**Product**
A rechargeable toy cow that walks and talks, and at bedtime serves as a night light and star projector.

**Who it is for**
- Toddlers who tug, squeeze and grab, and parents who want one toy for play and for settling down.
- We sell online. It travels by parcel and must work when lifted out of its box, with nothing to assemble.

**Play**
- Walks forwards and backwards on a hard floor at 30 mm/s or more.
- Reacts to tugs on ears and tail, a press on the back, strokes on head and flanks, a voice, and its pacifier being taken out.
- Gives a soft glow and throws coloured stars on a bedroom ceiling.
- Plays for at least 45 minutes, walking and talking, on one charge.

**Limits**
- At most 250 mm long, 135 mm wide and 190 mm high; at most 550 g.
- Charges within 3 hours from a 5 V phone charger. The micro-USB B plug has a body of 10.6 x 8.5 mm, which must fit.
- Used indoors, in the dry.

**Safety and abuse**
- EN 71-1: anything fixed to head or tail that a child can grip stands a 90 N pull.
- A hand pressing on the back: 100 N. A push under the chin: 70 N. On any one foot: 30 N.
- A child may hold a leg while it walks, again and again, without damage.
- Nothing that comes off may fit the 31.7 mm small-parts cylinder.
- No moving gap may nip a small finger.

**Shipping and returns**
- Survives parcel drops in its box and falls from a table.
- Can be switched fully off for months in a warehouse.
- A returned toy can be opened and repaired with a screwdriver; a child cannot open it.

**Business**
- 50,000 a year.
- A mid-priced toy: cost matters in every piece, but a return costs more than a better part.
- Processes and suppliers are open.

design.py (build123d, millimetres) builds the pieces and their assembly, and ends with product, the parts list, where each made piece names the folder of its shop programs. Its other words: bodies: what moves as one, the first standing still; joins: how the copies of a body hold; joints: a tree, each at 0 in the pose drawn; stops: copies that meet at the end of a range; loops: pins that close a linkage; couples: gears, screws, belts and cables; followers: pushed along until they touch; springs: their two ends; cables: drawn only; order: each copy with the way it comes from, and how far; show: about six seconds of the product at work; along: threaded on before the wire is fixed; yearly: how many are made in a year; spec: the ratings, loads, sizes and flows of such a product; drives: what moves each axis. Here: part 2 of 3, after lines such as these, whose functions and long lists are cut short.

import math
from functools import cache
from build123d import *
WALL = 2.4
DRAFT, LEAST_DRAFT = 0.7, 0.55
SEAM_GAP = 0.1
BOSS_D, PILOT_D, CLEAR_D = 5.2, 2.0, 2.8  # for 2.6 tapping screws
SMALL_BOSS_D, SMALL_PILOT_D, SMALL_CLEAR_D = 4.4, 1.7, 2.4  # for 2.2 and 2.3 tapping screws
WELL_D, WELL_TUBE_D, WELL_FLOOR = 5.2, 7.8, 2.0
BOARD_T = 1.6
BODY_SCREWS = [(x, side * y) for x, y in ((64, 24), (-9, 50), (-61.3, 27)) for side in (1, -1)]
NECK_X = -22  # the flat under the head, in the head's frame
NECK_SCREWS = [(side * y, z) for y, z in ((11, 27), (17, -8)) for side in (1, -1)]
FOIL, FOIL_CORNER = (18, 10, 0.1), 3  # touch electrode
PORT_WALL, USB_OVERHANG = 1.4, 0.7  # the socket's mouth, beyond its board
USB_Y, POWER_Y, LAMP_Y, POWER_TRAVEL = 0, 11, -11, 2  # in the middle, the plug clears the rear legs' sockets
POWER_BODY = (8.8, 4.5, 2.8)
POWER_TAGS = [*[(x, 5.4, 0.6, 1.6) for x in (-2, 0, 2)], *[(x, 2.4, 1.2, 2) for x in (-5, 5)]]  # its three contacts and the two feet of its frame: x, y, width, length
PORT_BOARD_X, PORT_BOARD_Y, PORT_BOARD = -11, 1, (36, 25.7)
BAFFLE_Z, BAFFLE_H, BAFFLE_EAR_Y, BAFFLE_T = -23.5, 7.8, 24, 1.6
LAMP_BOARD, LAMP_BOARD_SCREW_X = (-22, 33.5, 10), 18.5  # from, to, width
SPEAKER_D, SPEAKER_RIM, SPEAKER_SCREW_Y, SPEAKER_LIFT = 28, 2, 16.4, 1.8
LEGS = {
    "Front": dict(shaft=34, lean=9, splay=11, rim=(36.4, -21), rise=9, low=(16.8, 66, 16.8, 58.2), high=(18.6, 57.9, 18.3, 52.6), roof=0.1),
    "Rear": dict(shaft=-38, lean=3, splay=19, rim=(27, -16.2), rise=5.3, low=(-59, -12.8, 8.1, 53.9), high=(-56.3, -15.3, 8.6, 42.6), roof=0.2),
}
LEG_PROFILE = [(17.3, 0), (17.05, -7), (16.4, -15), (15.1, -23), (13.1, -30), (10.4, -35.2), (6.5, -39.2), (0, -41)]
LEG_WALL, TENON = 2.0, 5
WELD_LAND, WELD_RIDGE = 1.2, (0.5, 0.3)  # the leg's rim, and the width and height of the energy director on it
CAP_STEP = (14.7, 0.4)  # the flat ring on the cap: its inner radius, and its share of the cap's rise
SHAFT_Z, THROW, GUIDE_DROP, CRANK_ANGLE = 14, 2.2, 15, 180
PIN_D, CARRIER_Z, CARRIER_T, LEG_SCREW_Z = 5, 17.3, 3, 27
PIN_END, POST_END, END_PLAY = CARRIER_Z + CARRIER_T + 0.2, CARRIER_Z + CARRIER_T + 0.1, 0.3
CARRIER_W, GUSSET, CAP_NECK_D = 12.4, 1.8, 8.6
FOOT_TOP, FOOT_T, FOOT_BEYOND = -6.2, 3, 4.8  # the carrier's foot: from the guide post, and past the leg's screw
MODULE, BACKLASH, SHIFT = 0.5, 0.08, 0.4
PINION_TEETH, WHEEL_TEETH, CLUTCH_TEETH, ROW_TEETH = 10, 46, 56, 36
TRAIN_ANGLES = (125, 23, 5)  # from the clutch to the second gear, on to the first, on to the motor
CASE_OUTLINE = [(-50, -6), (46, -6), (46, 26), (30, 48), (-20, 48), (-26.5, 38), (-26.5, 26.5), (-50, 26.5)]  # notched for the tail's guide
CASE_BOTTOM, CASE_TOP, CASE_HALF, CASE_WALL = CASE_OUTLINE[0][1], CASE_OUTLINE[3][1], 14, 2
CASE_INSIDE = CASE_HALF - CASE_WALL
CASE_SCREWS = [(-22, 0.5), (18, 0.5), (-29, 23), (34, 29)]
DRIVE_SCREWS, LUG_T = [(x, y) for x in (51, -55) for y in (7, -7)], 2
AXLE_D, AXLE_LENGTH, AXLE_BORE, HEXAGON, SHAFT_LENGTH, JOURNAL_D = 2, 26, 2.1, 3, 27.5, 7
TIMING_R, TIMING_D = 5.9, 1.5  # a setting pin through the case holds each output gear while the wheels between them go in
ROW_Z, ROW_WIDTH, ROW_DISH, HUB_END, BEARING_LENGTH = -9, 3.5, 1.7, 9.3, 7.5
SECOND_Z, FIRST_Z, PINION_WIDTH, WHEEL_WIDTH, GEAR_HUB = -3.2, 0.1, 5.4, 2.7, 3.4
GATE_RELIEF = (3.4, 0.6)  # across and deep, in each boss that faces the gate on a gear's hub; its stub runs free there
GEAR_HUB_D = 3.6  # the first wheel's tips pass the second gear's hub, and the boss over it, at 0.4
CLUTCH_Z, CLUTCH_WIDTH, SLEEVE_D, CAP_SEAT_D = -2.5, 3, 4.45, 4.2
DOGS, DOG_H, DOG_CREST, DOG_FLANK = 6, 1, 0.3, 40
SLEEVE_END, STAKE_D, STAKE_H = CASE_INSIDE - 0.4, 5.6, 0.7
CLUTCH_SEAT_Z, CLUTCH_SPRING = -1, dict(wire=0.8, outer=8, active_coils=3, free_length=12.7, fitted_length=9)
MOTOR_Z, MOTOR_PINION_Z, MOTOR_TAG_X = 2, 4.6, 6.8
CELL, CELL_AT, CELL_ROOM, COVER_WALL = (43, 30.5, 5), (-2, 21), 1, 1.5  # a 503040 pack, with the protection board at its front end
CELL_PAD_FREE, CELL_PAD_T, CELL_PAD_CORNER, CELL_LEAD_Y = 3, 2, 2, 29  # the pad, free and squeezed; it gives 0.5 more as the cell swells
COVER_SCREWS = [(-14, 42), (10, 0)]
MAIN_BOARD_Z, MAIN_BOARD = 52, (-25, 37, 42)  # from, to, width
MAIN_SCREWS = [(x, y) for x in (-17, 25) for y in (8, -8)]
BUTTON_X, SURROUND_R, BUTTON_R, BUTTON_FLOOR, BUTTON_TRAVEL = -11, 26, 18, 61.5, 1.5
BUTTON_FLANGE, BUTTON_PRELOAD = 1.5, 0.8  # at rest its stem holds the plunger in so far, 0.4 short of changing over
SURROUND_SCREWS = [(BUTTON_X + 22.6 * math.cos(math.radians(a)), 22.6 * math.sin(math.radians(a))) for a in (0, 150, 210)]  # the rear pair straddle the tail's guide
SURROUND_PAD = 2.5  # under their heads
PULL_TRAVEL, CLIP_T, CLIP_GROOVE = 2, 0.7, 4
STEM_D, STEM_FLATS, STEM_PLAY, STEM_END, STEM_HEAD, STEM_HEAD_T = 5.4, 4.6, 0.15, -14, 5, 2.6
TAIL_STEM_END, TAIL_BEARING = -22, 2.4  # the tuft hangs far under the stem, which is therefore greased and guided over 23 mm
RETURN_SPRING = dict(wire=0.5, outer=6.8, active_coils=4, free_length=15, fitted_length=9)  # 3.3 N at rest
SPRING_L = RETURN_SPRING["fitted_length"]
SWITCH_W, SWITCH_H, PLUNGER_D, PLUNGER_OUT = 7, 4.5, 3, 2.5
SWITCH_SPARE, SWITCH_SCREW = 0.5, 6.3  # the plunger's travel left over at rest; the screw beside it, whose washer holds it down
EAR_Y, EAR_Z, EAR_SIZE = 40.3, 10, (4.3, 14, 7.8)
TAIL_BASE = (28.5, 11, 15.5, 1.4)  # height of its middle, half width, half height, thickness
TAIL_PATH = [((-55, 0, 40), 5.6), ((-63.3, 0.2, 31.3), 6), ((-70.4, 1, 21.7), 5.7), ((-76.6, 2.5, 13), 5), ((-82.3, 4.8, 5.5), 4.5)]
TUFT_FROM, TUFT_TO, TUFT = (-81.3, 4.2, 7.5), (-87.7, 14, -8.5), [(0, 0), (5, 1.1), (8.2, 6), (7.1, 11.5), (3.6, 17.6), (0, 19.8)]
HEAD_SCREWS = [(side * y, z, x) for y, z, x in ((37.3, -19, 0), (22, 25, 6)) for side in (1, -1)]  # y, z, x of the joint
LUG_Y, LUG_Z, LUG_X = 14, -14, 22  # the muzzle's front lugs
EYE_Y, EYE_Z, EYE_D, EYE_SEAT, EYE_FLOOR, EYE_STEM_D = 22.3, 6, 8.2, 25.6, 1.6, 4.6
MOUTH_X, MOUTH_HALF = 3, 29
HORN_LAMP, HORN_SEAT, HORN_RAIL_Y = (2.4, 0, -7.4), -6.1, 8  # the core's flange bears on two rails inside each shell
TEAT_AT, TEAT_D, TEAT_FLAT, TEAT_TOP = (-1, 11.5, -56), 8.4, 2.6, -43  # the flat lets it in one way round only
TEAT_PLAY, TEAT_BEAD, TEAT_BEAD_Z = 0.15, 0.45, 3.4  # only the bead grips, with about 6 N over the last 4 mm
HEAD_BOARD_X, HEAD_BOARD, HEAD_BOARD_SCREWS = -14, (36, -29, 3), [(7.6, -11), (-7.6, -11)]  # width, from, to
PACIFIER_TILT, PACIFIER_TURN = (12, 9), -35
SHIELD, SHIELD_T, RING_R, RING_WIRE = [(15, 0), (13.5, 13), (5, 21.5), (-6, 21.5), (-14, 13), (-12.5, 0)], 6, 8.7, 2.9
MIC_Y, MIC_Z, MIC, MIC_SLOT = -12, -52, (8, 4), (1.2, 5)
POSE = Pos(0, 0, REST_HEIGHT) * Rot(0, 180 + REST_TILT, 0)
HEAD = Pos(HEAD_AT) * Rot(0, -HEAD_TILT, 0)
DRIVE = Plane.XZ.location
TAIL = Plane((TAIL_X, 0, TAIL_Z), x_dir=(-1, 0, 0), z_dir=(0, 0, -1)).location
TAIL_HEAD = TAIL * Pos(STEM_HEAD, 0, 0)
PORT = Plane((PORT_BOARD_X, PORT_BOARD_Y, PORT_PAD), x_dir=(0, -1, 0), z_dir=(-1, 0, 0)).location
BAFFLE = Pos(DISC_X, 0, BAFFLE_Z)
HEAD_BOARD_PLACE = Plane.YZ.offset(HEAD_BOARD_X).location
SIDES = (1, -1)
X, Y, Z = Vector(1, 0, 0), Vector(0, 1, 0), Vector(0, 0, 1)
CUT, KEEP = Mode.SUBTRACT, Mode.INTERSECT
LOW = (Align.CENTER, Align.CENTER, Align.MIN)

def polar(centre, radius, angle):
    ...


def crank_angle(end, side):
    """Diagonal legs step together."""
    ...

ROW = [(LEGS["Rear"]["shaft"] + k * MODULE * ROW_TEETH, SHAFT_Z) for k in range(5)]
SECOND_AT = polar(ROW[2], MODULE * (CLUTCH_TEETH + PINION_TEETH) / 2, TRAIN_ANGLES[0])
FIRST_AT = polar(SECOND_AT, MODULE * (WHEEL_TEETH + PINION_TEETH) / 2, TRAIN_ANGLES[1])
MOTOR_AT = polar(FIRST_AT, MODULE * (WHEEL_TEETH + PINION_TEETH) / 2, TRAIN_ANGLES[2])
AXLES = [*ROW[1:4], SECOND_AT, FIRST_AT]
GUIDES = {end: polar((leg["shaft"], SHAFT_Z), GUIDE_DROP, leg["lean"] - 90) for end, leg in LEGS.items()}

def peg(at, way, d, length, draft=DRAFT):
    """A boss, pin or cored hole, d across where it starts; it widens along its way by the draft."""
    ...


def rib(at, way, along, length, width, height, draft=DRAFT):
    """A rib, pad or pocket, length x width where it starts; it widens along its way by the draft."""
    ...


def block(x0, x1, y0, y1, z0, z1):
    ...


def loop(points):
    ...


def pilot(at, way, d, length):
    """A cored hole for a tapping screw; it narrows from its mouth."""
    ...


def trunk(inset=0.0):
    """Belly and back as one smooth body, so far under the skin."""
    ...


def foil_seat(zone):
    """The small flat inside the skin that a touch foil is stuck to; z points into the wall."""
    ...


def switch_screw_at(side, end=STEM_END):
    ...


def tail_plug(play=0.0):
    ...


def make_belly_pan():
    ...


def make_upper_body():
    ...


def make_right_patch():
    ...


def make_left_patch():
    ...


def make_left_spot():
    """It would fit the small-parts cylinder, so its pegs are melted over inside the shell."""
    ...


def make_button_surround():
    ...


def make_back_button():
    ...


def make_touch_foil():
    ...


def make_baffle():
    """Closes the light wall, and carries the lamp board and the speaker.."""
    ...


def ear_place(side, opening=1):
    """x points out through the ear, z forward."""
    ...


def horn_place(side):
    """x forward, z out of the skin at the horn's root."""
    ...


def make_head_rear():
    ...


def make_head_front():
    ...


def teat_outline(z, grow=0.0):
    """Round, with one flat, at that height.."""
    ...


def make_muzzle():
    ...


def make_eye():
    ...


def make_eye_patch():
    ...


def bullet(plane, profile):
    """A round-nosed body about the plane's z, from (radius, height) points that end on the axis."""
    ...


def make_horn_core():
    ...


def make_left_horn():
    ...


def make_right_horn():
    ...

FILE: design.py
def pull_stem(end):
    """Slides in the wall, carries the spring and its clip, and ends in an eye that the silicone is moulded through.."""
    with BuildPart() as stem:
        with BuildSketch():
            groove, r = -SPRING_L - CLIP_T - 0.05, STEM_D / 2
            Polygon((end, 0), (end, r - 0.4), (end + 0.4, r), (groove, r), (groove, CLIP_GROOVE / 2), (-SPRING_L, CLIP_GROOVE / 2), (-SPRING_L, r), (STEM_HEAD, r), (STEM_HEAD, 0), align=None)
        revolve(axis=Axis.X)
        add(block(end, STEM_HEAD, -r, r, -STEM_FLATS / 2, STEM_FLATS / 2), mode=KEEP)
        with Locations((STEM_HEAD + STEM_HEAD_T / 2, 0, 0)):
            Box(STEM_HEAD_T, STEM_D + 2, STEM_FLATS)
        with Locations((STEM_HEAD + 0.2, 0, 0)):
            Box(2.4, 3.2, STEM_D, mode=CUT)
        add([rib((-3, 0, side * 0.8), Z * side, X, 9.5, 1.4, 2, 3) for side in SIDES], mode=CUT)
    return stem.part


def make_pull_stem():
    return pull_stem(STEM_END)


def make_tail_stem():
    with BuildPart() as stem:
        add(pull_stem(TAIL_STEM_END))
        add([rib((TAIL_STEM_END + 7, 0, side * 0.8), Z * side, X, 6, 1.4, 2, 3) for side in SIDES], mode=CUT)
    return stem.part


def make_ear():
    with BuildPart() as ear:
        leaf = Solid.make_sphere(1, Plane.ZX).transform_geometry(Matrix([[EAR_SIZE[0], 0, 0, 0], [0, EAR_SIZE[1], 0, 0], [0, 0, EAR_SIZE[2], 0], [0, 0, 0, 1]]))
        add(Pos(4.7, 2.6, 0) * Rot(0, 0, 11) * leaf)
        split(bisect_by=Plane((3.3, 0, 0), z_dir=(1, 0.06, 0)), keep=Keep.TOP)
        add(make_pull_stem(), mode=CUT)
    return ear.part


def make_tail():
    middle, half_width, half_height, thickness = TAIL_BASE
    spine = [Vector(at) for at, _ in TAIL_PATH]
    with BuildPart() as tail:
        for k, (at, radius) in enumerate(TAIL_PATH):
            way = spine[min(k + 1, len(spine) - 1)] - spine[max(k - 1, 0)]
            with BuildSketch(Plane(at, x_dir=Y.cross(way), z_dir=way)):
                Circle(radius)
        loft()
        with BuildSketch(Plane.YZ.offset(-80)) as base:
            with Locations((0, middle)):
                Ellipse(half_width, half_height)
        add(extrude(base.sketch, amount=35, mode=Mode.PRIVATE) & trunk(-thickness))
        add(trunk(-SEAM_GAP), mode=CUT)
        add(bullet(Plane(TUFT_FROM, z_dir=Vector(TUFT_TO) - Vector(TUFT_FROM)), TUFT))
        add(tail_plug() & trunk(-thickness / 2))
        add(TAIL * make_tail_stem(), mode=CUT)
    with BuildPart() as on_stem:  # its origin is at the stem's head, which it shrinks onto
        add(TAIL_HEAD.inverse() * tail.part)
    return on_stem.part


def shield_place():
    """The pacifier's shield leans to the muzzle's curve; x is square to its ring."""
    return Pos(0, 0, -SHIELD_T / 2 - 0.7) * Rot(*PACIFIER_TILT, PACIFIER_TURN)


def make_pacifier():
    reach = TEAT_TOP - TEAT_AT[2]
    with BuildPart() as shield:
        with BuildSketch():
            add(Face(loop(SHIELD + [(x, -y) for x, y in SHIELD[-2:0:-1]])))
        extrude(amount=SHIELD_T / 2, both=True)
        fillet([edge for edge in shield.edges() if edge.length > 20], SHIELD_T / 2 - 0.6)
        with Locations(Pos(0, 0, -RING_R - RING_WIRE - 1) * Rot(0, 90, 0)):
            Torus(RING_R, RING_WIRE)
    with BuildPart() as bead:
        extrude(teat_outline(TEAT_BEAD_Z, TEAT_BEAD), amount=1.6, dir=Z)
        chamfer(bead.edges().filter_by(Axis.Z, reverse=True), 0.6)
    with BuildPart() as teat:
        extrude(teat_outline(-3.5), amount=reach + 3.5, dir=Z)
        fillet(teat.edges().group_by(Axis.Z)[-1], 1.4)
        add(bead.part)
    with BuildPart() as pacifier:
        add([shield.part, shield_place().inverse() * teat.part])
    return pacifier.part


# ======================================================================== legs


def make_leg():
    """A cup that hangs from z = 0; its rim is countersunk to centre the cap. The ridge on it is drawn before the weld melts it and shuts the seam."""
    (width, height), crest = WELD_RIDGE, LEG_PROFILE[0][0] - WELD_LAND / 2 - 0.1
    ridge = [(crest - width / 2, 0), (crest - 0.05, height), (crest + 0.05, height), (crest + width / 2, 0)]
    radius, inside = LEG_PROFILE[0][0], [(r - LEG_WALL * (1 - (z / 41) ** 4 / 2), z * (1 - LEG_WALL / 41)) for r, z in LEG_PROFILE[:-1]]
    with BuildPart() as leg:
        with BuildSketch(Plane.XZ):
            with BuildLine():
                Spline(*LEG_PROFILE, tangents=((-0.02, -1), (-1, 0)))
                floor, rim = (0, LEG_PROFILE[-1][1] + LEG_WALL), (radius - LEG_WALL, -1.5)
                Spline(rim, *inside[1:], floor, tangents=((-0.03, -1), (-1, 0)))
                Polyline(rim, (radius - WELD_LAND, 0), *ridge, (radius, 0))
                Line(floor, LEG_PROFILE[-1])
            make_face()
        revolve(axis=Axis.Z)
    return leg.part


def rim_place(end):
    """The leg's rim in its cap's frame, which has z up the carrier, y outward, and its origin under the carrier's foot."""
    y, z = LEGS[end]["rim"]
    return Pos(0, y - LEG_SCREW_Z, z - FOOT_TOP + FOOT_T) * Rot(LEGS[end]["splay"], 0, 0)


def leg_place(end):
    """The leg in its cap's frame: the crest of its ridge lies on the cap's land."""
    return rim_place(end) * Pos(0, 0, 0.02 - WELD_RIDGE[1])


def leg_cap(end):
    """Rounds off the leg inside its socket, and gives it its splay; a square tenon keys it to the carrier. The welding horn bears on its flat ring, over the seam."""
    radius, rise = LEG_PROFILE[0][0], LEGS[end]["rise"]
    step, level = CAP_STEP[0], CAP_STEP[1] * rise
    with BuildPart() as dome:
        with BuildSketch(Plane.XZ):
            with BuildLine():
                Bezier((radius, 0), (radius - 1.6, 0.7 * rise), (radius - 7, rise), (0, rise))
                Polyline((radius, 0), (radius - WELD_LAND - 0.05, 0), (radius - LEG_WALL, -1.2), (0, -1.2), (0, rise))
            make_face()
            Polygon((step, level), (radius + 1, level), (radius + 1, rise + 1), (step - 0.5 * (rise + 1 - level), rise + 1), align=None, mode=CUT)
        revolve(axis=Axis.Z)
    with BuildPart() as hollow:
        with BuildSketch(Plane.XZ):
            with BuildLine():
                Bezier((radius - 3, -1.2), (radius - 4.6, 0.7 * rise - 1.6), (radius - 7.5, rise - 1.8), (0, rise - 1.8))
                Polyline((radius - 3, -1.2), (radius - 3, -2), (0, -2), (0, rise - 1.8))
            make_face()
        revolve(axis=Axis.Z)
    outside = rim_place(end) * dome.part
    boss_and_ribs = [peg((0, 0, 2), -Z, BOSS_D + 0.4, 24, -LEAST_DRAFT), *[rib((0, 0, 2), -Z, along, 60, 1.9, 24, -LEAST_DRAFT) for along in (X, Y)]]
    with BuildPart() as cap:
        add(outside)
        add(rim_place(end) * hollow.part - boss_and_ribs, mode=CUT)
        add(max((peg((0, 0, 0), -Z, CAP_NECK_D, 12) - outside).solids(), key=lambda part: part.center().Z))  # the neck, down to the dome
        Box(TENON, TENON, FOOT_T - 0.1, align=LOW)
        add(peg((0, 0, FOOT_T), -Z, SMALL_PILOT_D, 20, LEAST_DRAFT), mode=CUT)
    return cap.part


def make_front_leg_cap():
    return leg_cap("Front")


def make_rear_leg_cap():
    return leg_cap("Rear")


def tenon_window():
    return rib((0, -GUIDE_DROP + FOOT_TOP, LEG_SCREW_Z - CARRIER_Z), -Y, X, TENON + 0.1, TENON + 0.1, FOOT_T, 0)


def make_leg_carrier():
    """Rides on the crank pin at the origin; its slot slides on the guide post."""
    reach, middle = LEG_SCREW_Z + FOOT_BEYOND - CARRIER_Z - CARRIER_T, FOOT_TOP - GUIDE_DROP - FOOT_T / 2
    top, bottom = (middle + side * (FOOT_T / 2 + 0.03) for side in SIDES)  # at the root of the foot's draft
    with BuildPart() as foot:
        add(rib((0, bottom / 2, CARRIER_T), Z, X, CARRIER_W, -bottom, reach, -LEAST_DRAFT))
        add(rib((0, top - bottom / 2, CARRIER_T), Z, X, CARRIER_W - 2 * GUSSET, -bottom, reach, LEAST_DRAFT), mode=CUT)
        split(bisect_by=Plane((0, -1, CARRIER_T), z_dir=(0, reach, -top - 4)), keep=Keep.BOTTOM)
    with BuildPart() as carrier:
        with BuildSketch():
            Circle(CARRIER_W / 2)
            Rectangle(CARRIER_W, -bottom, align=(Align.CENTER, Align.MAX))
            Circle(PIN_D / 2 + 0.1, mode=CUT)
            with Locations((0, -GUIDE_DROP)):
                SlotCenterToCenter(2 * THROW + 0.6, PIN_D + 0.2, rotation=90, mode=CUT)
        extrude(amount=CARRIER_T)
        add(foot.part)
        add(tenon_window().moved(Pos(0, 0.5, 0)) + tenon_window().moved(Pos(0, -0.5, 0)), mode=CUT)
    return carrier.part


def shaft_corners(grow=0.0):
    """A hexagon without its corner on +y. Gear and cranks go on one way only, and the crank on the far end, being turned over, stands opposed.."""
    return [polar((0, 0), (HEXAGON + grow) / math.sqrt(3), angle) for angle in range(150, 450, 60)]


def shaft_lead_in(z, way, d):
    """A countersink that leads the shaft into its seat.."""
    return peg((0, 0, z), way, d, (d - 1.2) / 2, -45)


def make_crank():
    """Its hub runs in the case, and is pressed on until the shaft meets its floor."""
    with BuildPart() as crank:
        with BuildSketch(Plane.XY.offset(HUB_END)):
            Circle(JOURNAL_D / 2)
        extrude(amount=CASE_HALF + 0.2 - HUB_END)
        chamfer(crank.edges().sort_by(Axis.Z)[0], 0.4)
        with BuildSketch(Plane.XY.offset(CASE_HALF + 0.2)):
            Circle(THROW + PIN_D / 2 + 1)
        extrude(amount=CARRIER_Z - CASE_HALF - 0.3)
        with BuildSketch(Plane.XY.offset(CARRIER_Z - 0.1)):
            with Locations((THROW, 0)):
                Circle(PIN_D / 2)
        extrude(amount=PIN_END - CARRIER_Z + 0.1)
        chamfer(crank.edges().sort_by(Axis.Z)[-1], 0.3)
        with BuildSketch(Plane.XY.offset(HUB_END)):
            Polygon(*shaft_corners(-0.06), align=None)
        extrude(amount=SHAFT_LENGTH / 2 - HUB_END, mode=CUT)
        add(shaft_lead_in(HUB_END, Z, HEXAGON + 0.8), mode=CUT)
        add(peg((THROW, 0, PIN_END), -Z, SMALL_PILOT_D, 5.6, 0), mode=CUT)
    return crank.part


def make_crank_shaft():
    with BuildPart() as shaft:
        with BuildSketch():
            Polygon(*shaft_corners(), align=None)
        extrude(amount=SHAFT_LENGTH / 2, both=True)
    return shaft.part


# ======================================================================== gearbox, all


def teeth(count, shift=0.0):
    """Involute teeth of 20 degrees, the first on +x."""
    pitch, pressure = MODULE * count / 2, math.radians(20)
    base, root, tip = pitch * math.cos(pressure), pitch - MODULE * (1.25 - shift), pitch + MODULE * (1 + shift - 0.1 * (shift > 0))
    involute = lambda r: math.tan(a := math.acos(min(base / r, 1))) - a
    half = lambda r: math.degrees((MODULE * (math.pi / 2 + 2 * shift * math.tan(pressure)) - BACKLASH) / (2 * pitch) + involute(pitch) - involute(r))
    start, edges = max(base, root), []
    radii = (start, start * 0.6 + tip * 0.4, tip)
    for k in range(count):
        at = lambda r, side, tooth=k: polar((0, 0), r, 360 * tooth / count + side * half(r))
        edges += [Edge.make_three_point_arc(*[at(r, side) for r in radii]) for side in SIDES]
        edges += [Edge.make_line(at(tip, -1), at(tip, 1)), Edge.make_line(at(root, 1), at(root, -1, k + 1))]
        edges += [Edge.make_line(at(root, side), at(start, side)) for side in SIDES if start > root]
    return Face(Wire(edges))


def axle_bore(z):
    """Runs on the axle from z on."""
    return [peg((0, 0, z), Z, AXLE_BORE, BEARING_LENGTH, 0), peg((0, 0, z + BEARING_LENGTH), Z, AXLE_BORE + 0.04, 15, LEAST_DRAFT)]


def make_motor_pinion():
    with BuildPart() as pinion:
        extrude(teeth(PINION_TEETH, SHIFT), amount=PINION_WIDTH, dir=Z)
        Cylinder(AXLE_D / 2 - 0.01, PINION_WIDTH, align=LOW, mode=CUT)
    return pinion.part


def make_reduction_gear():
    root = MODULE * (WHEEL_TEETH / 2 - 1.25 - SHIFT)
    with BuildPart() as gear:
        extrude(teeth(PINION_TEETH, SHIFT), amount=PINION_WIDTH, dir=Z)
        extrude(Pos(0, 0, PINION_WIDTH) * teeth(WHEEL_TEETH, -SHIFT), amount=WHEEL_WIDTH, dir=Z)
        with Locations((0, 0, PINION_WIDTH + 1.6)):
            Cylinder(root - 1.6, WHEEL_WIDTH, align=LOW, mode=CUT)
        add(peg((0, 0, PINION_WIDTH + WHEEL_WIDTH + GEAR_HUB), -Z, GEAR_HUB_D, GEAR_HUB + WHEEL_WIDTH, LEAST_DRAFT))
        add(axle_bore(0), mode=CUT)
    return gear.part


def row_wheel():
    """One of the five equal wheels between the crank shafts, dished on its outer side."""
    with BuildPart() as wheel:
        extrude(Pos(0, 0, ROW_Z) * teeth(ROW_TEETH), amount=ROW_WIDTH, dir=Z)
        with BuildSketch(Plane.XY.offset(ROW_Z)):
            Circle(MODULE * (ROW_TEETH / 2 - 1.25) - 1.6)
        extrude(amount=ROW_DISH, mode=CUT)
    return wheel.part


def make_idler_gear():
    with BuildPart() as gear:
        add(row_wheel())
        add(peg((0, 0, -HUB_END + 0.1), Z, 5, 2.5))
        add(peg((0, 0, CLUTCH_Z - 0.5), -Z, 4.6, 3))
        Cylinder(AXLE_BORE / 2, 30, mode=CUT)
    return gear.part


def make_output_gear():
    """Until the cranks are on, its short hub centres it in the case's bearing."""
    with BuildPart() as gear:
        add(row_wheel())
        add(peg((0, 0, -HUB_END + 0.1), Z, JOURNAL_D - 0.1, 2.5))
        chamfer(gear.edges().sort_by(Axis.Z)[0], 0.4)
        add(peg((0, 0, HUB_END - 0.1), -Z, 6, 2 * HUB_END - 3))
        with BuildSketch(Plane.XY.offset(-HUB_END)):
            Polygon(*shaft_corners(-0.04), align=None)
        extrude(amount=BEARING_LENGTH, mode=CUT)
        add([peg((0, 0, BEARING_LENGTH - HUB_END), Z, HEXAGON + 0.7, 12), shaft_lead_in(BEARING_LENGTH - HUB_END, -Z, HEXAGON + 0.7)], mode=CUT)
        add(peg((TIMING_R, 0, ROW_Z), Z, TIMING_D, ROW_WIDTH, 0), mode=CUT)
    return gear.part


def dogs(play=0.0):
    """Ridges on the clutch gear's face; the wheel rides up over them when a leg is held."""
    face, crest = ROW_Z + ROW_WIDTH, DOG_CREST / 2 + play
    foot = crest + (DOG_H + play) / math.tan(math.radians(DOG_FLANK))
    with BuildPart() as ridges:
        for k in range(DOGS):
            with BuildSketch(Plane.YZ.rotated((0, 0, 360 * k / DOGS)).offset(4.2 - 20 * play)):
                Polygon((-foot, face), (foot, face), (crest, face + DOG_H + play), (-crest, face + DOG_H + play), align=None)
        extrude(amount=2.8 + 40 * play)
    return ridges.part


def clutch_gear(end):
    """With its dogs, and a plain sleeve to that height, which carries the wheel, the spring and the cap."""
    with BuildPart() as gear:
        add(row_wheel())
        add(dogs())
        add(peg((0, 0, -HUB_END + 0.1), Z, 5, 2.5))
        with BuildSketch(Plane.XZ):
            face = ROW_Z + ROW_WIDTH
            Polygon((0, face), (SLEEVE_D / 2, face), (CAP_SEAT_D / 2, SLEEVE_END - 5.2), (CAP_SEAT_D / 2, end), (0, end), align=None)
        revolve(axis=Axis.Z)
        add(axle_bore(-HUB_END), mode=CUT)
    return gear.part


def make_clutch_gear():
    with BuildPart() as gear:
        add(clutch_gear(SLEEVE_END))
        with BuildSketch(Plane.XY.offset(SLEEVE_END)):  # the sleeve's end is hot-staked over the cap
            Circle(STAKE_D / 2)
            Circle(CAP_SEAT_D / 2 - 0.2, mode=CUT)
        extrude(amount=-STAKE_H)
    return gear.part


def make_clutch_wheel():
    face = ROW_Z + ROW_WIDTH
    with BuildPart() as wheel:
        extrude(Pos(0, 0, CLUTCH_Z) * teeth(CLUTCH_TEETH, -SHIFT), amount=CLUTCH_WIDTH, dir=Z)
        with Locations((0, 0, CLUTCH_SEAT_Z)):
            Cylinder(MODULE * (CLUTCH_TEETH / 2 - 1.25 - SHIFT) - 1.6, CLUTCH_WIDTH, align=LOW, mode=CUT)
        with BuildSketch(Plane.XY.offset(face)):
            Circle(6.8)
            Circle(4.6, mode=CUT)
        extrude(amount=CLUTCH_Z - face)
        with Locations((0, 0, face + 1)):
            Cylinder(3.1, 6, align=LOW)
        add(dogs(0.03), mode=CUT)
        Cylinder(SLEEVE_D / 2 + 0.06, 30, mode=CUT)
    return wheel.part


def make_clutch_cap():
    seat = CLUTCH_SEAT_Z + CLUTCH_SPRING["fitted_length"]
    with BuildPart() as cap:
        with BuildSketch(Plane.XZ):
            bore, end = CAP_SEAT_D / 2 + 0.05, SLEEVE_END - STAKE_H
            Polygon((bore + 0.3, seat - 1.5), (3.1, seat - 1.5), (3.1, seat), (4.5, seat), (4.5, seat + 1.4), (3.3, seat + 1.4), (3.3, end), (bore, end), (bore, seat - 1.2), align=None)
        revolve(axis=Axis.Z)
    return cap.part


def coil(spring):
    with BuildPart() as tube:
        with BuildSketch():
            Circle(spring["outer"] / 2)
            Circle(spring["outer"] / 2 - spring["wire"], mode=CUT)
        extrude(amount=spring["fitted_length"])
    return tube.part


def make_clutch_spring():
    return coil(CLUTCH_SPRING)


def make_return_spring():
    return coil(RETURN_SPRING)


def case_outline(inset=0.0):
    with BuildSketch() as outline:
        Polygon(*CASE_OUTLINE, align=None)
        fillet(outline.vertices().filter_by(lambda corner: corner.Y > 0 and (corner.X, corner.Y) != CASE_OUTLINE[6]), 5)
        if inset:
            offset(amount=-inset, kind=Kind.INTERSECTION)
    return outline.sketch.face()


def motor_outline(grow=0.0):
    """The 130 can: 20 across, 15 over the flats."""
    with BuildSketch() as outline:
        Circle(10 + grow)
        Rectangle(30, 15 + 2 * grow, mode=KEEP)
    return outline.sketch.face()


def case_wall(side):
    """Bearings, guide posts and their bosses on one face of the gearbox: the lid is side 1, the case side -1."""
    out, shoulder = Z * side, POST_END - CARRIER_T - END_PLAY
    mouth = HUB_END + 0.3 if side > 0 else ROW_Z + ROW_DISH - 0.2  # the case's bearings reach up into the output gears' dishes
    adds = [peg((x, y, mouth), out, JOURNAL_D + 3, CASE_INSIDE + 0.5 - abs(mouth), LEAST_DRAFT) for x, y in (ROW[0], ROW[4])]
    cuts = [peg((x, y, side * CASE_HALF), -out, JOURNAL_D + 0.16, CASE_HALF - abs(mouth), LEAST_DRAFT) for x, y in (ROW[0], ROW[4])]
    for x, y in GUIDES.values():
        adds += [peg((x, y, side * shoulder), -out, PIN_D + 2, 4), peg((x, y, side * POST_END), -out, PIN_D - 0.05, 4, LEAST_DRAFT)]
        adds.append(rib((x, y, side * (shoulder - 0.2)), -out, X, 17, 1.6, 3.6))  # braces the post along the stride
        cuts += [pilot((x, y, side * POST_END), -out, SMALL_PILOT_D, 5.6), peg((x, y, side * (CASE_INSIDE - 1)), out, 3.4, 3.2, -DRAFT)]
    ends = [CLUTCH_Z - 0.3, CASE_INSIDE - 0.2, CLUTCH_Z - 0.3] if side > 0 else [-HUB_END - 0.1] * 3
    ends += [z + (PINION_WIDTH + WHEEL_WIDTH + GEAR_HUB + 0.2 if side > 0 else -0.2) for z in (SECOND_Z, FIRST_Z)]
    for (x, y), z in zip(AXLES, ends):
        tip, draft = (GEAR_HUB_D, 6) if (x, y) == SECOND_AT and side > 0 else (4.4, DRAFT)
        adds.append(peg((x, y, z), out, tip, CASE_INSIDE + 0.5 - side * z, draft))
        cuts.append(peg((x, y, side * (AXLE_LENGTH / 2 + 0.05)), -out, AXLE_D + 0.04, AXLE_LENGTH / 2 + 0.05 - side * z, LEAST_DRAFT))
        if ((x, y) in (ROW[1], ROW[3])) == (side > 0):  # the idlers' gates face the lid, the other gears' the case
            cuts.append(peg((x, y, z), out, *GATE_RELIEF, -DRAFT))
    return adds, cuts


def motor_cup(grow):
    """The room for the motor's can, grown by so much."""
    return Solid.extrude_taper(Pos(*MOTOR_AT, MOTOR_Z - 25 - grow) * motor_outline(0.05 + grow), Z * (22.5 + grow), -LEAST_DRAFT)


def upright_holes():
    """Screw holes across the case's draw: in the lugs, and in the main board's bosses."""
    lugs = [peg((x, CASE_BOTTOM - 1, -y), Y, CLEAR_D, LUG_T + 2, 0) for x, y in DRIVE_SCREWS]
    return lugs + [pilot((x, MAIN_BOARD_Z, -y), -Y, SMALL_PILOT_D, 7) for x, y in MAIN_SCREWS]


def make_gearbox_case():
    depth, (adds, cuts) = CASE_HALF + CASE_INSIDE, case_wall(-1)
    with BuildPart() as case:
        extrude(Pos(0, 0, CASE_INSIDE) * case_outline(), amount=depth, dir=-Z, taper=LEAST_DRAFT)
        extrude(Pos(0, 0, CASE_INSIDE) * case_outline(CASE_WALL), amount=2 * CASE_INSIDE, dir=-Z, taper=LEAST_DRAFT, mode=CUT)
        for x, _ in DRIVE_SCREWS[::2]:  # lugs
            add(rib((x - math.copysign(1.2, x), CASE_BOTTOM + LUG_T / 2, CASE_INSIDE), -Z, X, 10, LUG_T, depth, -LEAST_DRAFT))
        add([peg((x, MAIN_BOARD_Z, -y), -Y, SMALL_BOSS_D, MAIN_BOARD_Z - CASE_TOP + 1) for x, y in MAIN_SCREWS])
        add([peg((x, y, CASE_INSIDE), -Z, BOSS_D, depth - 1, LEAST_DRAFT) for x, y in CASE_SCREWS])
        add(motor_cup(1.7) & block(-60, 60, 0, 60, -30, -CASE_INSIDE))
        extrude(Pos(*MOTOR_AT, -CASE_INSIDE) * motor_outline(1.8), amount=CASE_INSIDE + MOTOR_Z - 2.5, dir=Z, taper=DRAFT)
        add([*adds, rib((FIRST_AT[0] + 1.8, FIRST_AT[1], MOTOR_Z - 2.6), -Z, X, 3.6, 3.6, CASE_INSIDE)])
        add([motor_cup(0), *cuts], mode=CUT)
        add([peg((MOTOR_AT[0] + side * 10.6, MOTOR_AT[1], MOTOR_Z - 25), Z, 1.2, 22, 0) for side in SIDES])  # ribs without draft, which keep the pinion in mesh
        with BuildSketch(Plane((*MOTOR_AT, MOTOR_Z - 25))):  # for the motor's end bearing and its two tags
            Circle(5.15)
            Rectangle(16, 4)
        extrude(amount=-2, mode=CUT)
        add([pilot((x, y, CASE_INSIDE), -Z, PILOT_D, 9) for x, y in CASE_SCREWS], mode=CUT)
        add([peg((x, y, -CASE_HALF), Z, 3.4, depth - 10.5, -LEAST_DRAFT) for x, y in CASE_SCREWS], mode=CUT)
        add([peg((*polar((leg["shaft"], SHAFT_Z), TIMING_R, crank_angle(end, 1)), -CASE_HALF), Z, TIMING_D, CASE_WALL + 0.5, 0) for end, leg in LEGS.items()], mode=CUT)
        add(upright_holes(), mode=CUT)
    return case.part


def make_gearbox_lid():
    adds, cuts = case_wall(1)
    with BuildPart() as lid:
        extrude(Pos(0, 0, CASE_INSIDE) * case_outline(), amount=CASE_WALL, dir=Z)
        with BuildSketch(Plane.XY.offset(CASE_INSIDE)):  # locates it in the case
            add(case_outline(CASE_WALL + 0.1))
            add(case_outline(CASE_WALL + 1.3), mode=CUT)
            with Locations(*CASE_SCREWS):
                Circle(BOSS_D / 2 + 1.2, mode=CUT)
        extrude(amount=-1.5)
        add([peg((MOTOR_AT[0] + 4.2, MOTOR_AT[1] + side * 4.6, MOTOR_Z), Z, 2.8, CASE_INSIDE - MOTOR_Z) for side in SIDES])  # hold the motor in its cup
        add([peg((x, y, CASE_INSIDE - 3), Z, SMALL_BOSS_D, 3) for x, y in COVER_SCREWS])
        add(adds)
        add(cuts, mode=CUT)
        add([peg((x, y, CASE_HALF), -Z, CLEAR_D, CASE_WALL, 0) for x, y in CASE_SCREWS], mode=CUT)
        add([peg((x, y, CASE_HALF), -Z, SMALL_PILOT_D, 5, LEAST_DRAFT) for x, y in COVER_SCREWS], mode=CUT)
    return lid.part


def cell_notch():
    """The cell's leads leave its cover here, at the end that carries its protection board."""
    return rib((CELL_AT[0] + CELL[0] / 2, CELL_LEAD_Y, 0), Z, X, 6, 7, CELL_PAD_T + 4, -3)

def make_cell_cover():
    depth = CELL[2] + CELL_PAD_T
    with BuildPart() as cover:
        with BuildSketch(Plane((*CELL_AT, 0))):
            RectangleRounded(CELL[0] + CELL_ROOM + 2 * COVER_WALL, CELL[1] + CELL_ROOM + 2 * COVER_WALL, 2)
        extrude(amount=depth + COVER_WALL, taper=1)
        with BuildSketch():
            for x, y in COVER_SCREWS:
                with Locations((x, y - math.copysign(1.6, y - CELL_AT[1]))):
                    SlotOverall(9.2, 6, rotation=90)
            with Locations(*COVER_SCREWS):
                Circle(SMALL_CLEAR_D / 2, mode=CUT)
        extrude(amount=COVER_WALL)
        add(rib((*CELL_AT, 0), Z, X, CELL[0] + CELL_ROOM, CELL[1] + CELL_ROOM, depth, -1), mode=CUT)
        add(cell_notch(), mode=CUT)
    return cover.part


def make_cell_pad():
    with BuildPart() as pad:
        with BuildSketch():
            RectangleRounded(*CELL[:2], CELL_PAD_CORNER)
        extrude(amount=CELL_PAD_FREE)
    return pad.part


# ======================================================================== boards


def board(x0, x1, y0, y1, holes=(), corner=1):
    with BuildPart() as plate:
        with BuildSketch():
            with Locations(((x0 + x1) / 2, (y0 + y1) / 2)):
                RectangleRounded(x1 - x0, y1 - y0, corner)
            if holes:
                with Locations(*holes):
                    Circle(SMALL_CLEAR_D / 2, mode=CUT)
        extrude(amount=BOARD_T)
    return plate.part


def make_main_board():
    return board(*MAIN_BOARD[:2], -MAIN_BOARD[2] / 2, MAIN_BOARD[2] / 2, MAIN_SCREWS, 2)


def make_head_board():
    return board(-HEAD_BOARD[0] / 2, HEAD_BOARD[0] / 2, *HEAD_BOARD[1:], HEAD_BOARD_SCREWS)


def make_port_board():
    return board(-PORT_BOARD[0] / 2, PORT_BOARD[0] / 2, 0, PORT_BOARD[1])


def make_lamp_board():
    return board(*LAMP_BOARD[:2], -LAMP_BOARD[2] / 2, LAMP_BOARD[2] / 2, [(side * LAMP_BOARD_SCREW_X, 0) for side in SIDES])


# ======================================================================== bought parts, to their sizes


def tapping_screw(d, length, head_d, head_h, washer=0.0):
    with BuildPart() as screw:
        with BuildSketch(Plane.XZ):
            flange = [(washer / 2, 0), (washer / 2, 0.6), (head_d / 2, 0.6)] if washer else [(head_d / 2, 0)]
            Polygon((0, -length), (d / 10, -length), (d / 2, 0.8 * d - length), (d / 2, 0), *flange, (head_d / 2, 0.58 * head_h), (head_d / 3, head_h), (0, head_h), align=None)
        revolve(axis=Axis.Z)
        with BuildSketch(Plane.XY.offset(head_h)):
            Rectangle(d, 0.6)
            Rectangle(0.6, d)
        extrude(amount=-head_h / 2, mode=CUT)
    return screw.part


def make_shell_screw():
    return tapping_screw(2.6, 10, 4.9, 2.16)


def make_small_screw():
    return tapping_screw(2.2, 6.5, 4.2, 1.83)


def make_washer_screw():
    return tapping_screw(2.3, 5, 4.2, 1.9, 7)


def make_leg_screw():
    return tapping_screw(2.3, 8, 4.2, 1.9, 8)


def make_axle():
    with BuildPart() as pin:
        Cylinder(AXLE_D / 2, AXLE_LENGTH, align=LOW)
        chamfer(pin.edges().filter_by(GeomType.CIRCLE), 0.2)
    return pin.part


def make_e_clip():
    with BuildPart() as clip:
        with BuildSketch():
            Circle(4.5)
            Circle(CLIP_GROOVE / 2, mode=CUT)
            Polygon((0, 1.67), (1.5, 1.67), (5, 2.4), (5, -2.4), (1.5, -1.67), (0, -1.67), align=None, mode=CUT)
        extrude(amount=CLIP_T)
    return clip.part


def make_motor():
    with BuildPart() as motor:
        extrude(motor_outline(), amount=25, dir=-Z)
        add([peg((0, 0, 0), Z, 6, 1.6, 0), peg((0, 0, -25), -Z, 10, 2, 0)])
        with Locations((MOTOR_TAG_X, 0, -26.5), (-MOTOR_TAG_X, 0, -26.5)):
            Box(0.4, 2, 3)
        add(peg((0, 0, 1.6), -Z, AXLE_D + 0.06, 26, 0), mode=CUT)
    return motor.part


def make_motor_shaft():
    with BuildPart() as shaft:
        add(peg((0, 0, 9.5), -Z, AXLE_D, 33.8, 0))
    return shaft.part


def make_cell():
    with BuildPart() as cell:
        Box(*CELL, align=LOW)
        fillet(cell.edges().filter_by(Axis.X), 1)
    return cell.part


def make_speaker():
    with BuildPart() as speaker:
        with BuildSketch(Plane.XZ):
            r = SPEAKER_D / 2
            Polygon((0, 0.8), (r - 2.5, 0.8), (r - 1.5, 0), (r, 0), (r, SPEAKER_RIM), (r - 2, SPEAKER_RIM), (7.5, 3), (7.5, 5), (0, 5), align=None)
        revolve(axis=Axis.Z)
    return speaker.part


def make_microphone():
    with BuildPart() as boot:
        Cylinder(MIC[0] / 2, MIC[1], align=LOW)
        chamfer(boot.edges().sort_by(Axis.Z)[0], 0.5)
    return boot.part


def make_horn_lamp():
    with BuildPart() as lamp:
        with Locations((0, 0, 1)):
            Cylinder(2.5, 7.6, align=LOW)
        fillet(lamp.edges().sort_by(Axis.Z)[-1], 2.4)
        Cylinder(2.9, 1, align=LOW)
        with Locations((0, 0, -2)):
            Box(3, 0.5, 4)
    return lamp.part


def make_push_switch():
    with BuildPart() as body:
        Box(SWITCH_W, SWITCH_W, SWITCH_H, align=LOW)
        add(peg((0, 0, 0.5), Z, PLUNGER_D + 0.15, SWITCH_H, 0), mode=CUT)
    return body.part


def make_push_plunger():
    """It ends at z = 0."""
    with BuildPart() as plunger:
        add(peg((0, 0, 0), -Z, PLUNGER_D, SWITCH_H - 0.5, 0))
    return plunger.part


def make_usb_socket():
    """Micro-USB B receptacle: mouth 7.5 x 2.5 at y = 0, 5 long."""
    with BuildPart() as shell:
        with BuildSketch(Plane.XZ):
            Polygon((-3.75, 0.2), (3.75, 0.2), (3.75, 1.8), (2.8, 2.7), (-2.8, 2.7), (-3.75, 1.8), align=None)
        extrude(amount=-5)
        add(block(-3, 3, 1.2, 5, 0, 0.3))
        with BuildSketch(Plane.XZ):
            Polygon((-3.45, 0.5), (3.45, 0.5), (3.45, 1.7), (2.7, 2.4), (-2.7, 2.4), (-3.45, 1.7), align=None)
        extrude(amount=-3.8, mode=CUT)
        add(block(-2.5, 2.5, 0.8, 3.8, 0.8, 1.4))
    return shell.part


def make_power_switch():
    with BuildPart() as body:
        add(block(-POWER_BODY[0] / 2, POWER_BODY[0] / 2, 0.1, 0.1 + POWER_BODY[1], 0, POWER_BODY[2]))
        add([block(x - width / 2, x + width / 2, y - length / 2, y + length / 2, 0, 0.25) for x, y, width, length in POWER_TAGS])
        add(block(-1.1 - POWER_TRAVEL / 2, 1.1 + POWER_TRAVEL / 2, 0, 3, 0.5, 2.3), mode=CUT)
    return body.part


def make_power_knob():
    with BuildPart() as knob:
        with BuildSketch(Plane((0, 0, 1.4), x_dir=X, z_dir=-Y)):
            SlotOverall(6.6, 4.5)
        extrude(amount=2)
        add([block(-1.1, 1.1, -0.1, 2.9, 0.6, 2.2), block(-0.8, 0.8, -2.7, -1.9, -0.4, 3.2)])
    return knob.part


# ======================================================================== where the pieces stand

IN_HEAD, IN_DRIVE, IN_BAFFLE = POSE * HEAD, POSE * DRIVE, POSE * BAFFLE
ON_MAIN_BOARD, ON_LAMP_BOARD = POSE * Pos(0, 0, MAIN_BOARD_Z), IN_BAFFLE * Pos(0, 0, BAFFLE_H + BOARD_T) * Rot(180, 0, 0)
ON_HEAD_BOARD = IN_HEAD * HEAD_BOARD_PLACE
PULLS = {"left ear": IN_HEAD * ear_place(1), "right ear": IN_HEAD * ear_place(-1), "tail": POSE * TAIL}
ALONG_PULL = Rot(0, 90, 0)
IN_MOUTH = IN_HEAD * Pos(TEAT_AT)
BUTTON_SWITCH = POSE * Pos(BUTTON_X, 0, MAIN_BOARD_Z + BOARD_T)
POWER_SWITCH = POSE * PORT * Pos(PORT_BOARD_Y - POWER_Y, 0, BOARD_T)
LEG_NAMES = {(end, side): f"{'left' if side < 0 else 'right'} {end.lower()} leg" for end in LEGS for side in SIDES}  # side as in the drive's frame


def point(frame, *at):
    return list((frame * Pos(*at)).position)


def heading(frame, way):
    return list((frame * Pos(way)).position - frame.position)


def screwed(frame, at, way):
    """A screw whose head bears at that point and whose shank runs that way."""
    return frame * Plane(at, z_dir=-Vector(way)).location


def meshed(angle, teeth_here, teeth_there, direction):
    """The angle at which a gear in that direction meshes with one that stands at this angle."""
    return direction + 180 + 180 / teeth_there - (angle - direction) * teeth_here / teeth_there


IDLER_ANGLE = meshed(CRANK_ANGLE, ROW_TEETH, ROW_TEETH, 0)
SECOND_ANGLE = meshed(CRANK_ANGLE, CLUTCH_TEETH, PINION_TEETH, TRAIN_ANGLES[0])
FIRST_ANGLE = meshed(SECOND_ANGLE, WHEEL_TEETH, PINION_TEETH, TRAIN_ANGLES[1])
MOTOR_ANGLE = meshed(FIRST_ANGLE, WHEEL_TEETH, PINION_TEETH, TRAIN_ANGLES[2])


def on_axis(at, angle=0.0, z=0.0):
    return IN_DRIVE * Pos(*at, z) * Rot(0, 0, angle)


def crank_place(end, side):
    return on_axis((LEGS[end]["shaft"], SHAFT_Z), crank_angle(end, side)) * Rot(90 - 90 * side, 0, 0)


def carrier_place(end, side):
    pin = Vector(polar((LEGS[end]["shaft"], SHAFT_Z), THROW, crank_angle(end, side)))
    up = pin - Vector(GUIDES[end])
    return IN_DRIVE * Plane(pin + Z * side * CARRIER_Z, x_dir=up.cross(Z * side), z_dir=Z * side).location


def cap_place(end, side):
    return carrier_place(end, side) * Plane((0, FOOT_TOP - FOOT_T - GUIDE_DROP, LEG_SCREW_Z - CARRIER_Z), x_dir=-X, z_dir=Y).location


def horn_lamp_place(side):
    return IN_HEAD * horn_place(side) * Pos(HORN_LAMP) * Pos(0, 0, -1)


def foil_place(zone):
    return (POSE if zone in SIDES else IN_HEAD) * foil_seat(zone).location * Pos(0, 0, -FOIL[2])


SWITCHES = [place * Pos(end - SWITCH_SPARE - SWITCH_H, 0, 0) * ALONG_PULL for place, end in zip(PULLS.values(), (STEM_END, STEM_END, TAIL_STEM_END))]
SWITCHES += [IN_HEAD * Pos(*TEAT_AT[:2], TEAT_TOP + SWITCH_SPARE + SWITCH_H) * Rot(180, 0, 0), BUTTON_SWITCH]
SHELL_SCREWS = {
    "case": [screwed(IN_DRIVE, (x, y, CASE_HALF), -Z) for x, y in CASE_SCREWS],
    "drive": [screwed(POSE, (x, y, CASE_BOTTOM + LUG_T - 0.04), -Z) for x, y in DRIVE_SCREWS],
    "head": [screwed(IN_HEAD, (x - WELL_FLOOR, y, z), X) for y, z, x in HEAD_SCREWS],
    "neck": [screwed(IN_HEAD, (NECK_X - WALL, y, z), X) for y, z in NECK_SCREWS],
    "body": [screwed(POSE, (x, y, -WELL_FLOOR), Z) for x, y in BODY_SCREWS],
}
SMALL_SCREWS = {
    "cover": [screwed(IN_DRIVE, (x, y, CASE_HALF + COVER_WALL), -Z) for x, y in COVER_SCREWS],
    "baffle": [screwed(IN_BAFFLE, (0, side * BAFFLE_EAR_Y, BAFFLE_T), -Z) for side in SIDES],
    "lamp board": [screwed(IN_BAFFLE, (side * LAMP_BOARD_SCREW_X, 0, BAFFLE_H + BOARD_T), -Z) for side in SIDES],
    "main board": [screwed(POSE, (x, y, MAIN_BOARD_Z + BOARD_T), -Z) for x, y in MAIN_SCREWS],
    "head board": [screwed(ON_HEAD_BOARD, (x, y, BOARD_T), -Z) for x, y in HEAD_BOARD_SCREWS],
    "muzzle": [screwed(IN_HEAD, (LUG_X - 1.7, side * LUG_Y, LUG_Z), X) for side in SIDES],
    "surround": [screwed(POSE, (x, y, BUTTON_FLOOR - SURROUND_PAD), Z) for x, y in SURROUND_SCREWS],
}
WASHER_SCREWS = {
    "cranks": [screwed(crank_place(*leg), (THROW, 0, PIN_END), -Z) for leg in LEG_NAMES],
    "guides": [screwed(IN_DRIVE, (*GUIDES[end], side * POST_END), -Z * side) for end, side in LEG_NAMES],
    "speaker": [screwed(IN_BAFFLE, (0, side * SPEAKER_SCREW_Y, BAFFLE_H + SPEAKER_LIFT + SPEAKER_RIM), -Z) for side in SIDES],
    "mouth switch": [screwed(IN_HEAD, (TEAT_AT[0], TEAT_AT[1] - SWITCH_SCREW, TEAT_TOP + SWITCH_SPARE + SWITCH_H), -Z)],
    "ear switches": [screwed(IN_HEAD * ear_place(side), switch_screw_at(side), -Z) for side in SIDES],
    "tail switch": [screwed(PULLS["tail"], switch_screw_at(1, TAIL_STEM_END), -Z)],
    "eyes": [screwed(IN_HEAD, (EYE_SEAT - EYE_FLOOR, side * EYE_Y, EYE_Z), X) for side in SIDES],
}

if __name__ == "__main__":
    shell_screw, small_screw, washer_screw, leg_screw = make_shell_screw(), make_small_screw(), make_washer_screw(), make_leg_screw()
    leg, front_cap, rear_cap, carrier, crank, crank_shaft = make_leg(), make_front_leg_cap(), make_rear_leg_cap(), make_leg_carrier(), make_crank(), make_crank_shaft()
    output_gear, idler_gear, reduction_gear, axle = make_output_gear(), make_idler_gear(), make_reduction_gear(), make_axle()
    eye, ear, ear_stem, e_clip, return_spring = make_eye(), make_ear(), make_pull_stem(), make_e_clip(), make_return_spring()
    foil, horn_core, horn_lamp, push_switch, push_plunger = make_touch_foil(), make_horn_core(), make_horn_lamp(), make_push_switch(), make_push_plunger()
    ears = [IN_HEAD * ear_place(side, side) for side in SIDES]
    assembly = Compound(children=[
        POSE * make_belly_pan(),  # Belly pan-1
        POSE * make_upper_body(),  # Upper body-1
        POSE * make_right_patch(),  # Right patch-1
        POSE * make_left_patch(),  # Left patch-1
        POSE * make_left_spot(),  # Left spot-1
        POSE * make_button_surround(),  # Button surround-1
        POSE * make_back_button(),  # Back button-1
        POSE * TAIL_HEAD * make_tail(),  # Tail-1
        IN_HEAD * make_head_rear(),  # Head rear-1
        IN_HEAD * make_head_front(),  # Head front-1
        IN_HEAD * make_muzzle(),  # Muzzle-1
        IN_HEAD * make_eye_patch(),  # Eye patch-1
        *[IN_HEAD * Pos(EYE_SEAT, side * EYE_Y, EYE_Z) * Rot(0, 90, 0) * eye for side in SIDES],  # Eye
        IN_HEAD * horn_place(1) * make_left_horn(),  # Left horn-1
        IN_HEAD * horn_place(-1) * make_right_horn(),  # Right horn-1
        *[IN_HEAD * horn_place(side) * horn_core for side in SIDES],  # Horn core
        *[place * ear for place in ears],  # Ear
        *[place * ear_stem for place in ears],  # Pull stem
        PULLS["tail"] * make_tail_stem(),  # Tail stem-1
        IN_MOUTH * shield_place() * make_pacifier(),  # Pacifier-1
        *[cap_place(end, side) * leg_place(end) * leg for end, side in LEG_NAMES],  # Leg
        *[cap_place("Front", side) * front_cap for side in SIDES],  # Front leg cap
        *[cap_place("Rear", side) * rear_cap for side in SIDES],  # Rear leg cap
        *[carrier_place(*each) * carrier for each in LEG_NAMES],  # Leg carrier
        *[crank_place(*each) * crank for each in LEG_NAMES],  # Crank
        *[crank_place(end, 1) * crank_shaft for end in LEGS],  # Crank shaft
        *[crank_place(end, 1) * output_gear for end in LEGS],  # Output gear
        *[on_axis(at, IDLER_ANGLE) * idler_gear for at in (ROW[3], ROW[1])],  # Idler gear
        on_axis(ROW[2], CRANK_ANGLE) * make_clutch_gear(),  # Clutch gear-1
        on_axis(ROW[2], CRANK_ANGLE) * make_clutch_wheel(),  # Clutch wheel-1
        on_axis(ROW[2], z=CLUTCH_SEAT_Z) * make_clutch_spring(),  # Clutch spring-1
        on_axis(ROW[2]) * make_clutch_cap(),  # Clutch cap-1
        on_axis(FIRST_AT, FIRST_ANGLE, FIRST_Z) * reduction_gear,  # Reduction gear-1
        on_axis(SECOND_AT, SECOND_ANGLE, SECOND_Z) * reduction_gear,  # Reduction gear-2
        on_axis(MOTOR_AT, MOTOR_ANGLE, MOTOR_PINION_Z) * make_motor_pinion(),  # Motor pinion-1
        on_axis(MOTOR_AT, z=MOTOR_Z) * make_motor(),  # Motor-1
        on_axis(MOTOR_AT, z=MOTOR_Z) * make_motor_shaft(),  # Motor shaft-1
        *[on_axis(at, z=-AXLE_LENGTH / 2) * axle for at in AXLES],  # Axle
        IN_DRIVE * make_gearbox_case(),  # Gearbox case-1
        IN_DRIVE * make_gearbox_lid(),  # Gearbox lid-1
        on_axis(CELL_AT, z=CASE_HALF + CELL_PAD_T) * make_cell(),  # Cell-1
        on_axis(CELL_AT, z=CASE_HALF + CELL_PAD_T) * Rot(180, 0, 0) * make_cell_pad(),  # Cell pad-1
        on_axis((0, 0), z=CASE_HALF) * make_cell_cover(),  # Cell cover-1
        ON_MAIN_BOARD * make_main_board(),  # Main board-1
        ON_HEAD_BOARD * make_head_board(),  # Head board-1
        POSE * PORT * make_port_board(),  # Port board-1
        POSE * PORT * Pos(PORT_BOARD_Y - USB_Y, -USB_OVERHANG, BOARD_T) * make_usb_socket(),  # USB socket-1
        POWER_SWITCH * make_power_switch(),  # Power switch-1
        POWER_SWITCH * Pos(POWER_TRAVEL / 2, 0, 0) * make_power_knob(),  # Power knob-1
        IN_BAFFLE * make_baffle(),  # Baffle-1
        ON_LAMP_BOARD * make_lamp_board(),  # Lamp board-1
        IN_BAFFLE * Pos(0, 0, BAFFLE_H + SPEAKER_LIFT) * make_speaker(),  # Speaker-1
        IN_HEAD * Pos(MOUTH_X, MIC_Y, MIC_Z) * make_microphone(),  # Microphone-1
        *[horn_lamp_place(side) * horn_lamp for side in SIDES],  # Horn lamp
        *[foil_place(zone) * foil for zone in (*SIDES, "crown", "nose")],  # Touch foil
        *[place * push_switch for place in SWITCHES],  # Push switch
        *[place * Pos(0, 0, SWITCH_H + (SWITCH_SPARE if place is not BUTTON_SWITCH else PLUNGER_OUT - BUTTON_PRELOAD)) * push_plunger for place in SWITCHES],  # Push plunger
        *[place * Pos(-SPRING_L, 0, 0) * ALONG_PULL * return_spring for place in PULLS.values()],  # Return spring
        POSE * Pos(BUTTON_X, 0, BUTTON_FLOOR) * return_spring,  # Return spring-4
        *[place * Pos(-SPRING_L - CLIP_T, 0, 0) * ALONG_PULL * e_clip for place in PULLS.values()],  # E-clip
        *[place * shell_screw for places in SHELL_SCREWS.values() for place in places],  # Shell screw
        *[place * small_screw for places in SMALL_SCREWS.values() for place in places],  # Small screw
        *[place * washer_screw for places in WASHER_SCREWS.values() for place in places],  # Washer screw
        *[screwed(cap_place(*each), (0, 0, FOOT_T), -Z) * leg_screw for each in LEG_NAMES],  # Leg screw
    ])


# ======================================================================== the product

WHITE, BLUSH, PINK, BLACK, NATURAL = "#f1f1f3 plastic", "#f9cdd0 plastic", "#f7a8be plastic", "#1c1c1e plastic", "#ece8dc plastic"
MADE = [
    ("ABS", BLUSH, ["Belly pan", "Muzzle"]),
    ("ABS", WHITE, ["Upper body", "Head rear", "Head front", "Button surround"]),
    ("ABS", PINK, ["Leg", "Front leg cap", "Rear leg cap", "Back button"]),
    ("ABS", BLACK, ["Right patch", "Left patch", "Left spot", "Eye patch", "Eye", "Baffle"]),
    ("ABS", "#d9d6cc plastic", ["Gearbox case", "Gearbox lid", "Cell cover"]),
    ("silicone", "#eeeae6 plastic", ["Left horn", "Right horn", "Ear"]),
    ("silicone", "#f392a9 plastic", ["Tail"]),
    ("silicone", "#b5803a plastic", ["Pacifier"]),
    ("acetal (POM)", NATURAL, ["Motor pinion", "Reduction gear", "Clutch gear", "Clutch cap", "Output gear", "Crank"]),
    ("PA6-GF30", NATURAL, ["Pull stem", "Tail stem"]),  # bears the heat of the silicone's cure, and is primed to bond to it
    ("PA6", NATURAL, ["Horn core"]),  # likewise; unfilled and uncoloured, it lets the lamp through
    ("PA6", "#d8cfae plastic", ["Clutch wheel", "Idler gear"]),
    ("PA6", PINK, ["Leg carrier"]),
    ("cold-heading steel C10C", "zinc steel", ["Crank shaft"]),
    ("stainless steel 304", "stainless steel", ["Clutch spring", "Return spring"]),
    ("copper", "copper", ["Touch foil"]),
    ("foam", "dark grey plastic", ["Cell pad"]),
    ("FR4", "green plastic", ["Main board", "Head board", "Port board", "Lamp board"]),
]
PIECES = {name: {"folder": name.lower().replace(" ", "_"), "material": material, "finish": finish} for material, finish, names in MADE for name in names}
PIECES["Clutch gear"]["set"] = PIECES["Left spot"]["set"] = True
MOTOR = "130 size brushed DC motor 3.7 V, 11000 rpm free, 1 mN m at 8000 rpm and 0.45 A, with knurled shaft and suppression capacitor"
PUSH_SWITCH = "plunger detector switch 7 x 7, sprung, 0.5 N, 2.5 mm travel, changes over at 1.2 mm, two tags at 2 mm pitch, 12 V 0.1 A"
SLIDE_SWITCH = "right-angle surface-mount slide switch with knob, 2 mm travel, detented, 6 V 0.3 A"


def washer_screw_of(length):
    thread = {"male": True, "d": 2.3, "pitch": -0.9, "from": [0, 0, 0], "to": [0, 0, -length]}
    return {"bought": f"washer-head tapping screw 2.3 x {length}, cross recess", "material": "steel", "finish": "zinc steel", "threads": [thread]}


BOUGHT = {
    "Motor": {"bought": MOTOR, "material": "steel", "finish": "zinc steel", "grams": 17},
    "Motor shaft": {"bought": MOTOR, "material": "steel", "finish": "steel", "grams": 0.8},
    "Cell": {"bought": "lithium-ion pouch cell 503040, 3.7 V 600 mAh, with protection board, thermistor and plug", "finish": "aluminium", "grams": 13},
    "Speaker": {"bought": "speaker 28 mm, 8 ohm 1 W", "material": "steel", "finish": "zinc steel", "grams": 6},
    "Microphone": {"bought": "electret microphone 6 mm in rubber boot, 3 V", "material": "rubber", "finish": "black rubber", "grams": 0.5},
    "Horn lamp": {"bought": "LED 5", "finish": "clear"},
    "Push switch": {"bought": PUSH_SWITCH, "material": "PA6", "finish": "black plastic", "grams": 0.4},
    "Push plunger": {"bought": PUSH_SWITCH, "material": "PA6", "finish": "blue plastic", "grams": 0.05},
    "Power switch": {"bought": SLIDE_SWITCH, "material": "steel", "finish": "zinc steel", "grams": 0.5},
    "Power knob": {"bought": SLIDE_SWITCH, "material": "PA6", "finish": "black plastic", "grams": 0.1},
    "USB socket": {"bought": "micro-USB B socket, right angle, 5 V 1.8 A", "material": "steel", "finish": "blackened steel", "grams": 0.3},
    "Axle": {"bought": f"ISO2338 {AXLE_D}x{AXLE_LENGTH}"},
    "E-clip": {"bought": f"DIN6799 {CLIP_GROOVE}"},
    "Shell screw": {"bought": "TAPPING 2.6x10"},
    "Small screw": {"bought": "TAPPING 2.2x6.5"},
    "Washer screw": washer_screw_of(5),
    "Leg screw": washer_screw_of(8),
}


def screws(name, sets, which):
    """The copies' names of one set of screws."""
    first = 1 + sum(len(sets[key]) for key in list(sets)[: list(sets).index(which)])
    return [f"{name}-{first + k}" for k in range(len(sets[which]))]


def put(copies, frame=POSE, way=Z, travel=40):
    return {"put": [copies] if isinstance(copies, str) else copies, "from": heading(frame, way), "travel": travel}


def group(name, first, *steps):
    return {"group": name, "steps": [{"put": [first] if isinstance(first, str) else first}, *steps]}


def hinge(name, at, on="frame"):
    return {"name": name, "type": "hinge", "on": on, "moves": name, "at": point(IN_DRIVE, *at, 0), "axis": heading(POSE, Y)}


def slide(name, frame, way, travel, back=0, **more):
    return {"name": name, "type": "slide", "on": "frame", "moves": name, "at": list(frame.position), "axis": heading(frame, way), "range": [back, travel], **more}


def geared(follows, drive, ratio, *between):
    return {"follows": follows, "drive": drive, "ratio": ratio, "between": list(between)}


LEG_COPIES = {each: [f"Leg-{k}", f"{each[0]} leg cap-{2 - k % 2}", f"Leg carrier-{k}", f"Leg screw-{k}"] for k, each in enumerate(LEG_NAMES, 1)}
PULL_COPIES = {"left ear": ["Ear-1", "Pull stem-1", "E-clip-1"], "right ear": ["Ear-2", "Pull stem-2", "E-clip-2"], "tail": ["Tail-1", "Tail stem-1", "E-clip-3"]}
PULL_SHELLS = ["Head rear-1", "Head rear-1", "Upper body-1"]
SENSED = {"left ear": "Pull stem-1", "right ear": "Pull stem-2", "tail": "Tail stem-1", "pacifier": "Pacifier-1", "back button": "Back button-1"}
switch_pair = lambda k: [f"Push switch-{k}", f"Push plunger-{k}"]
shell_screws = lambda which: screws("Shell screw", SHELL_SCREWS, which)
small_screws = lambda which: screws("Small screw", SMALL_SCREWS, which)
washer_screws = lambda which: screws("Washer screw", WASHER_SCREWS, which)
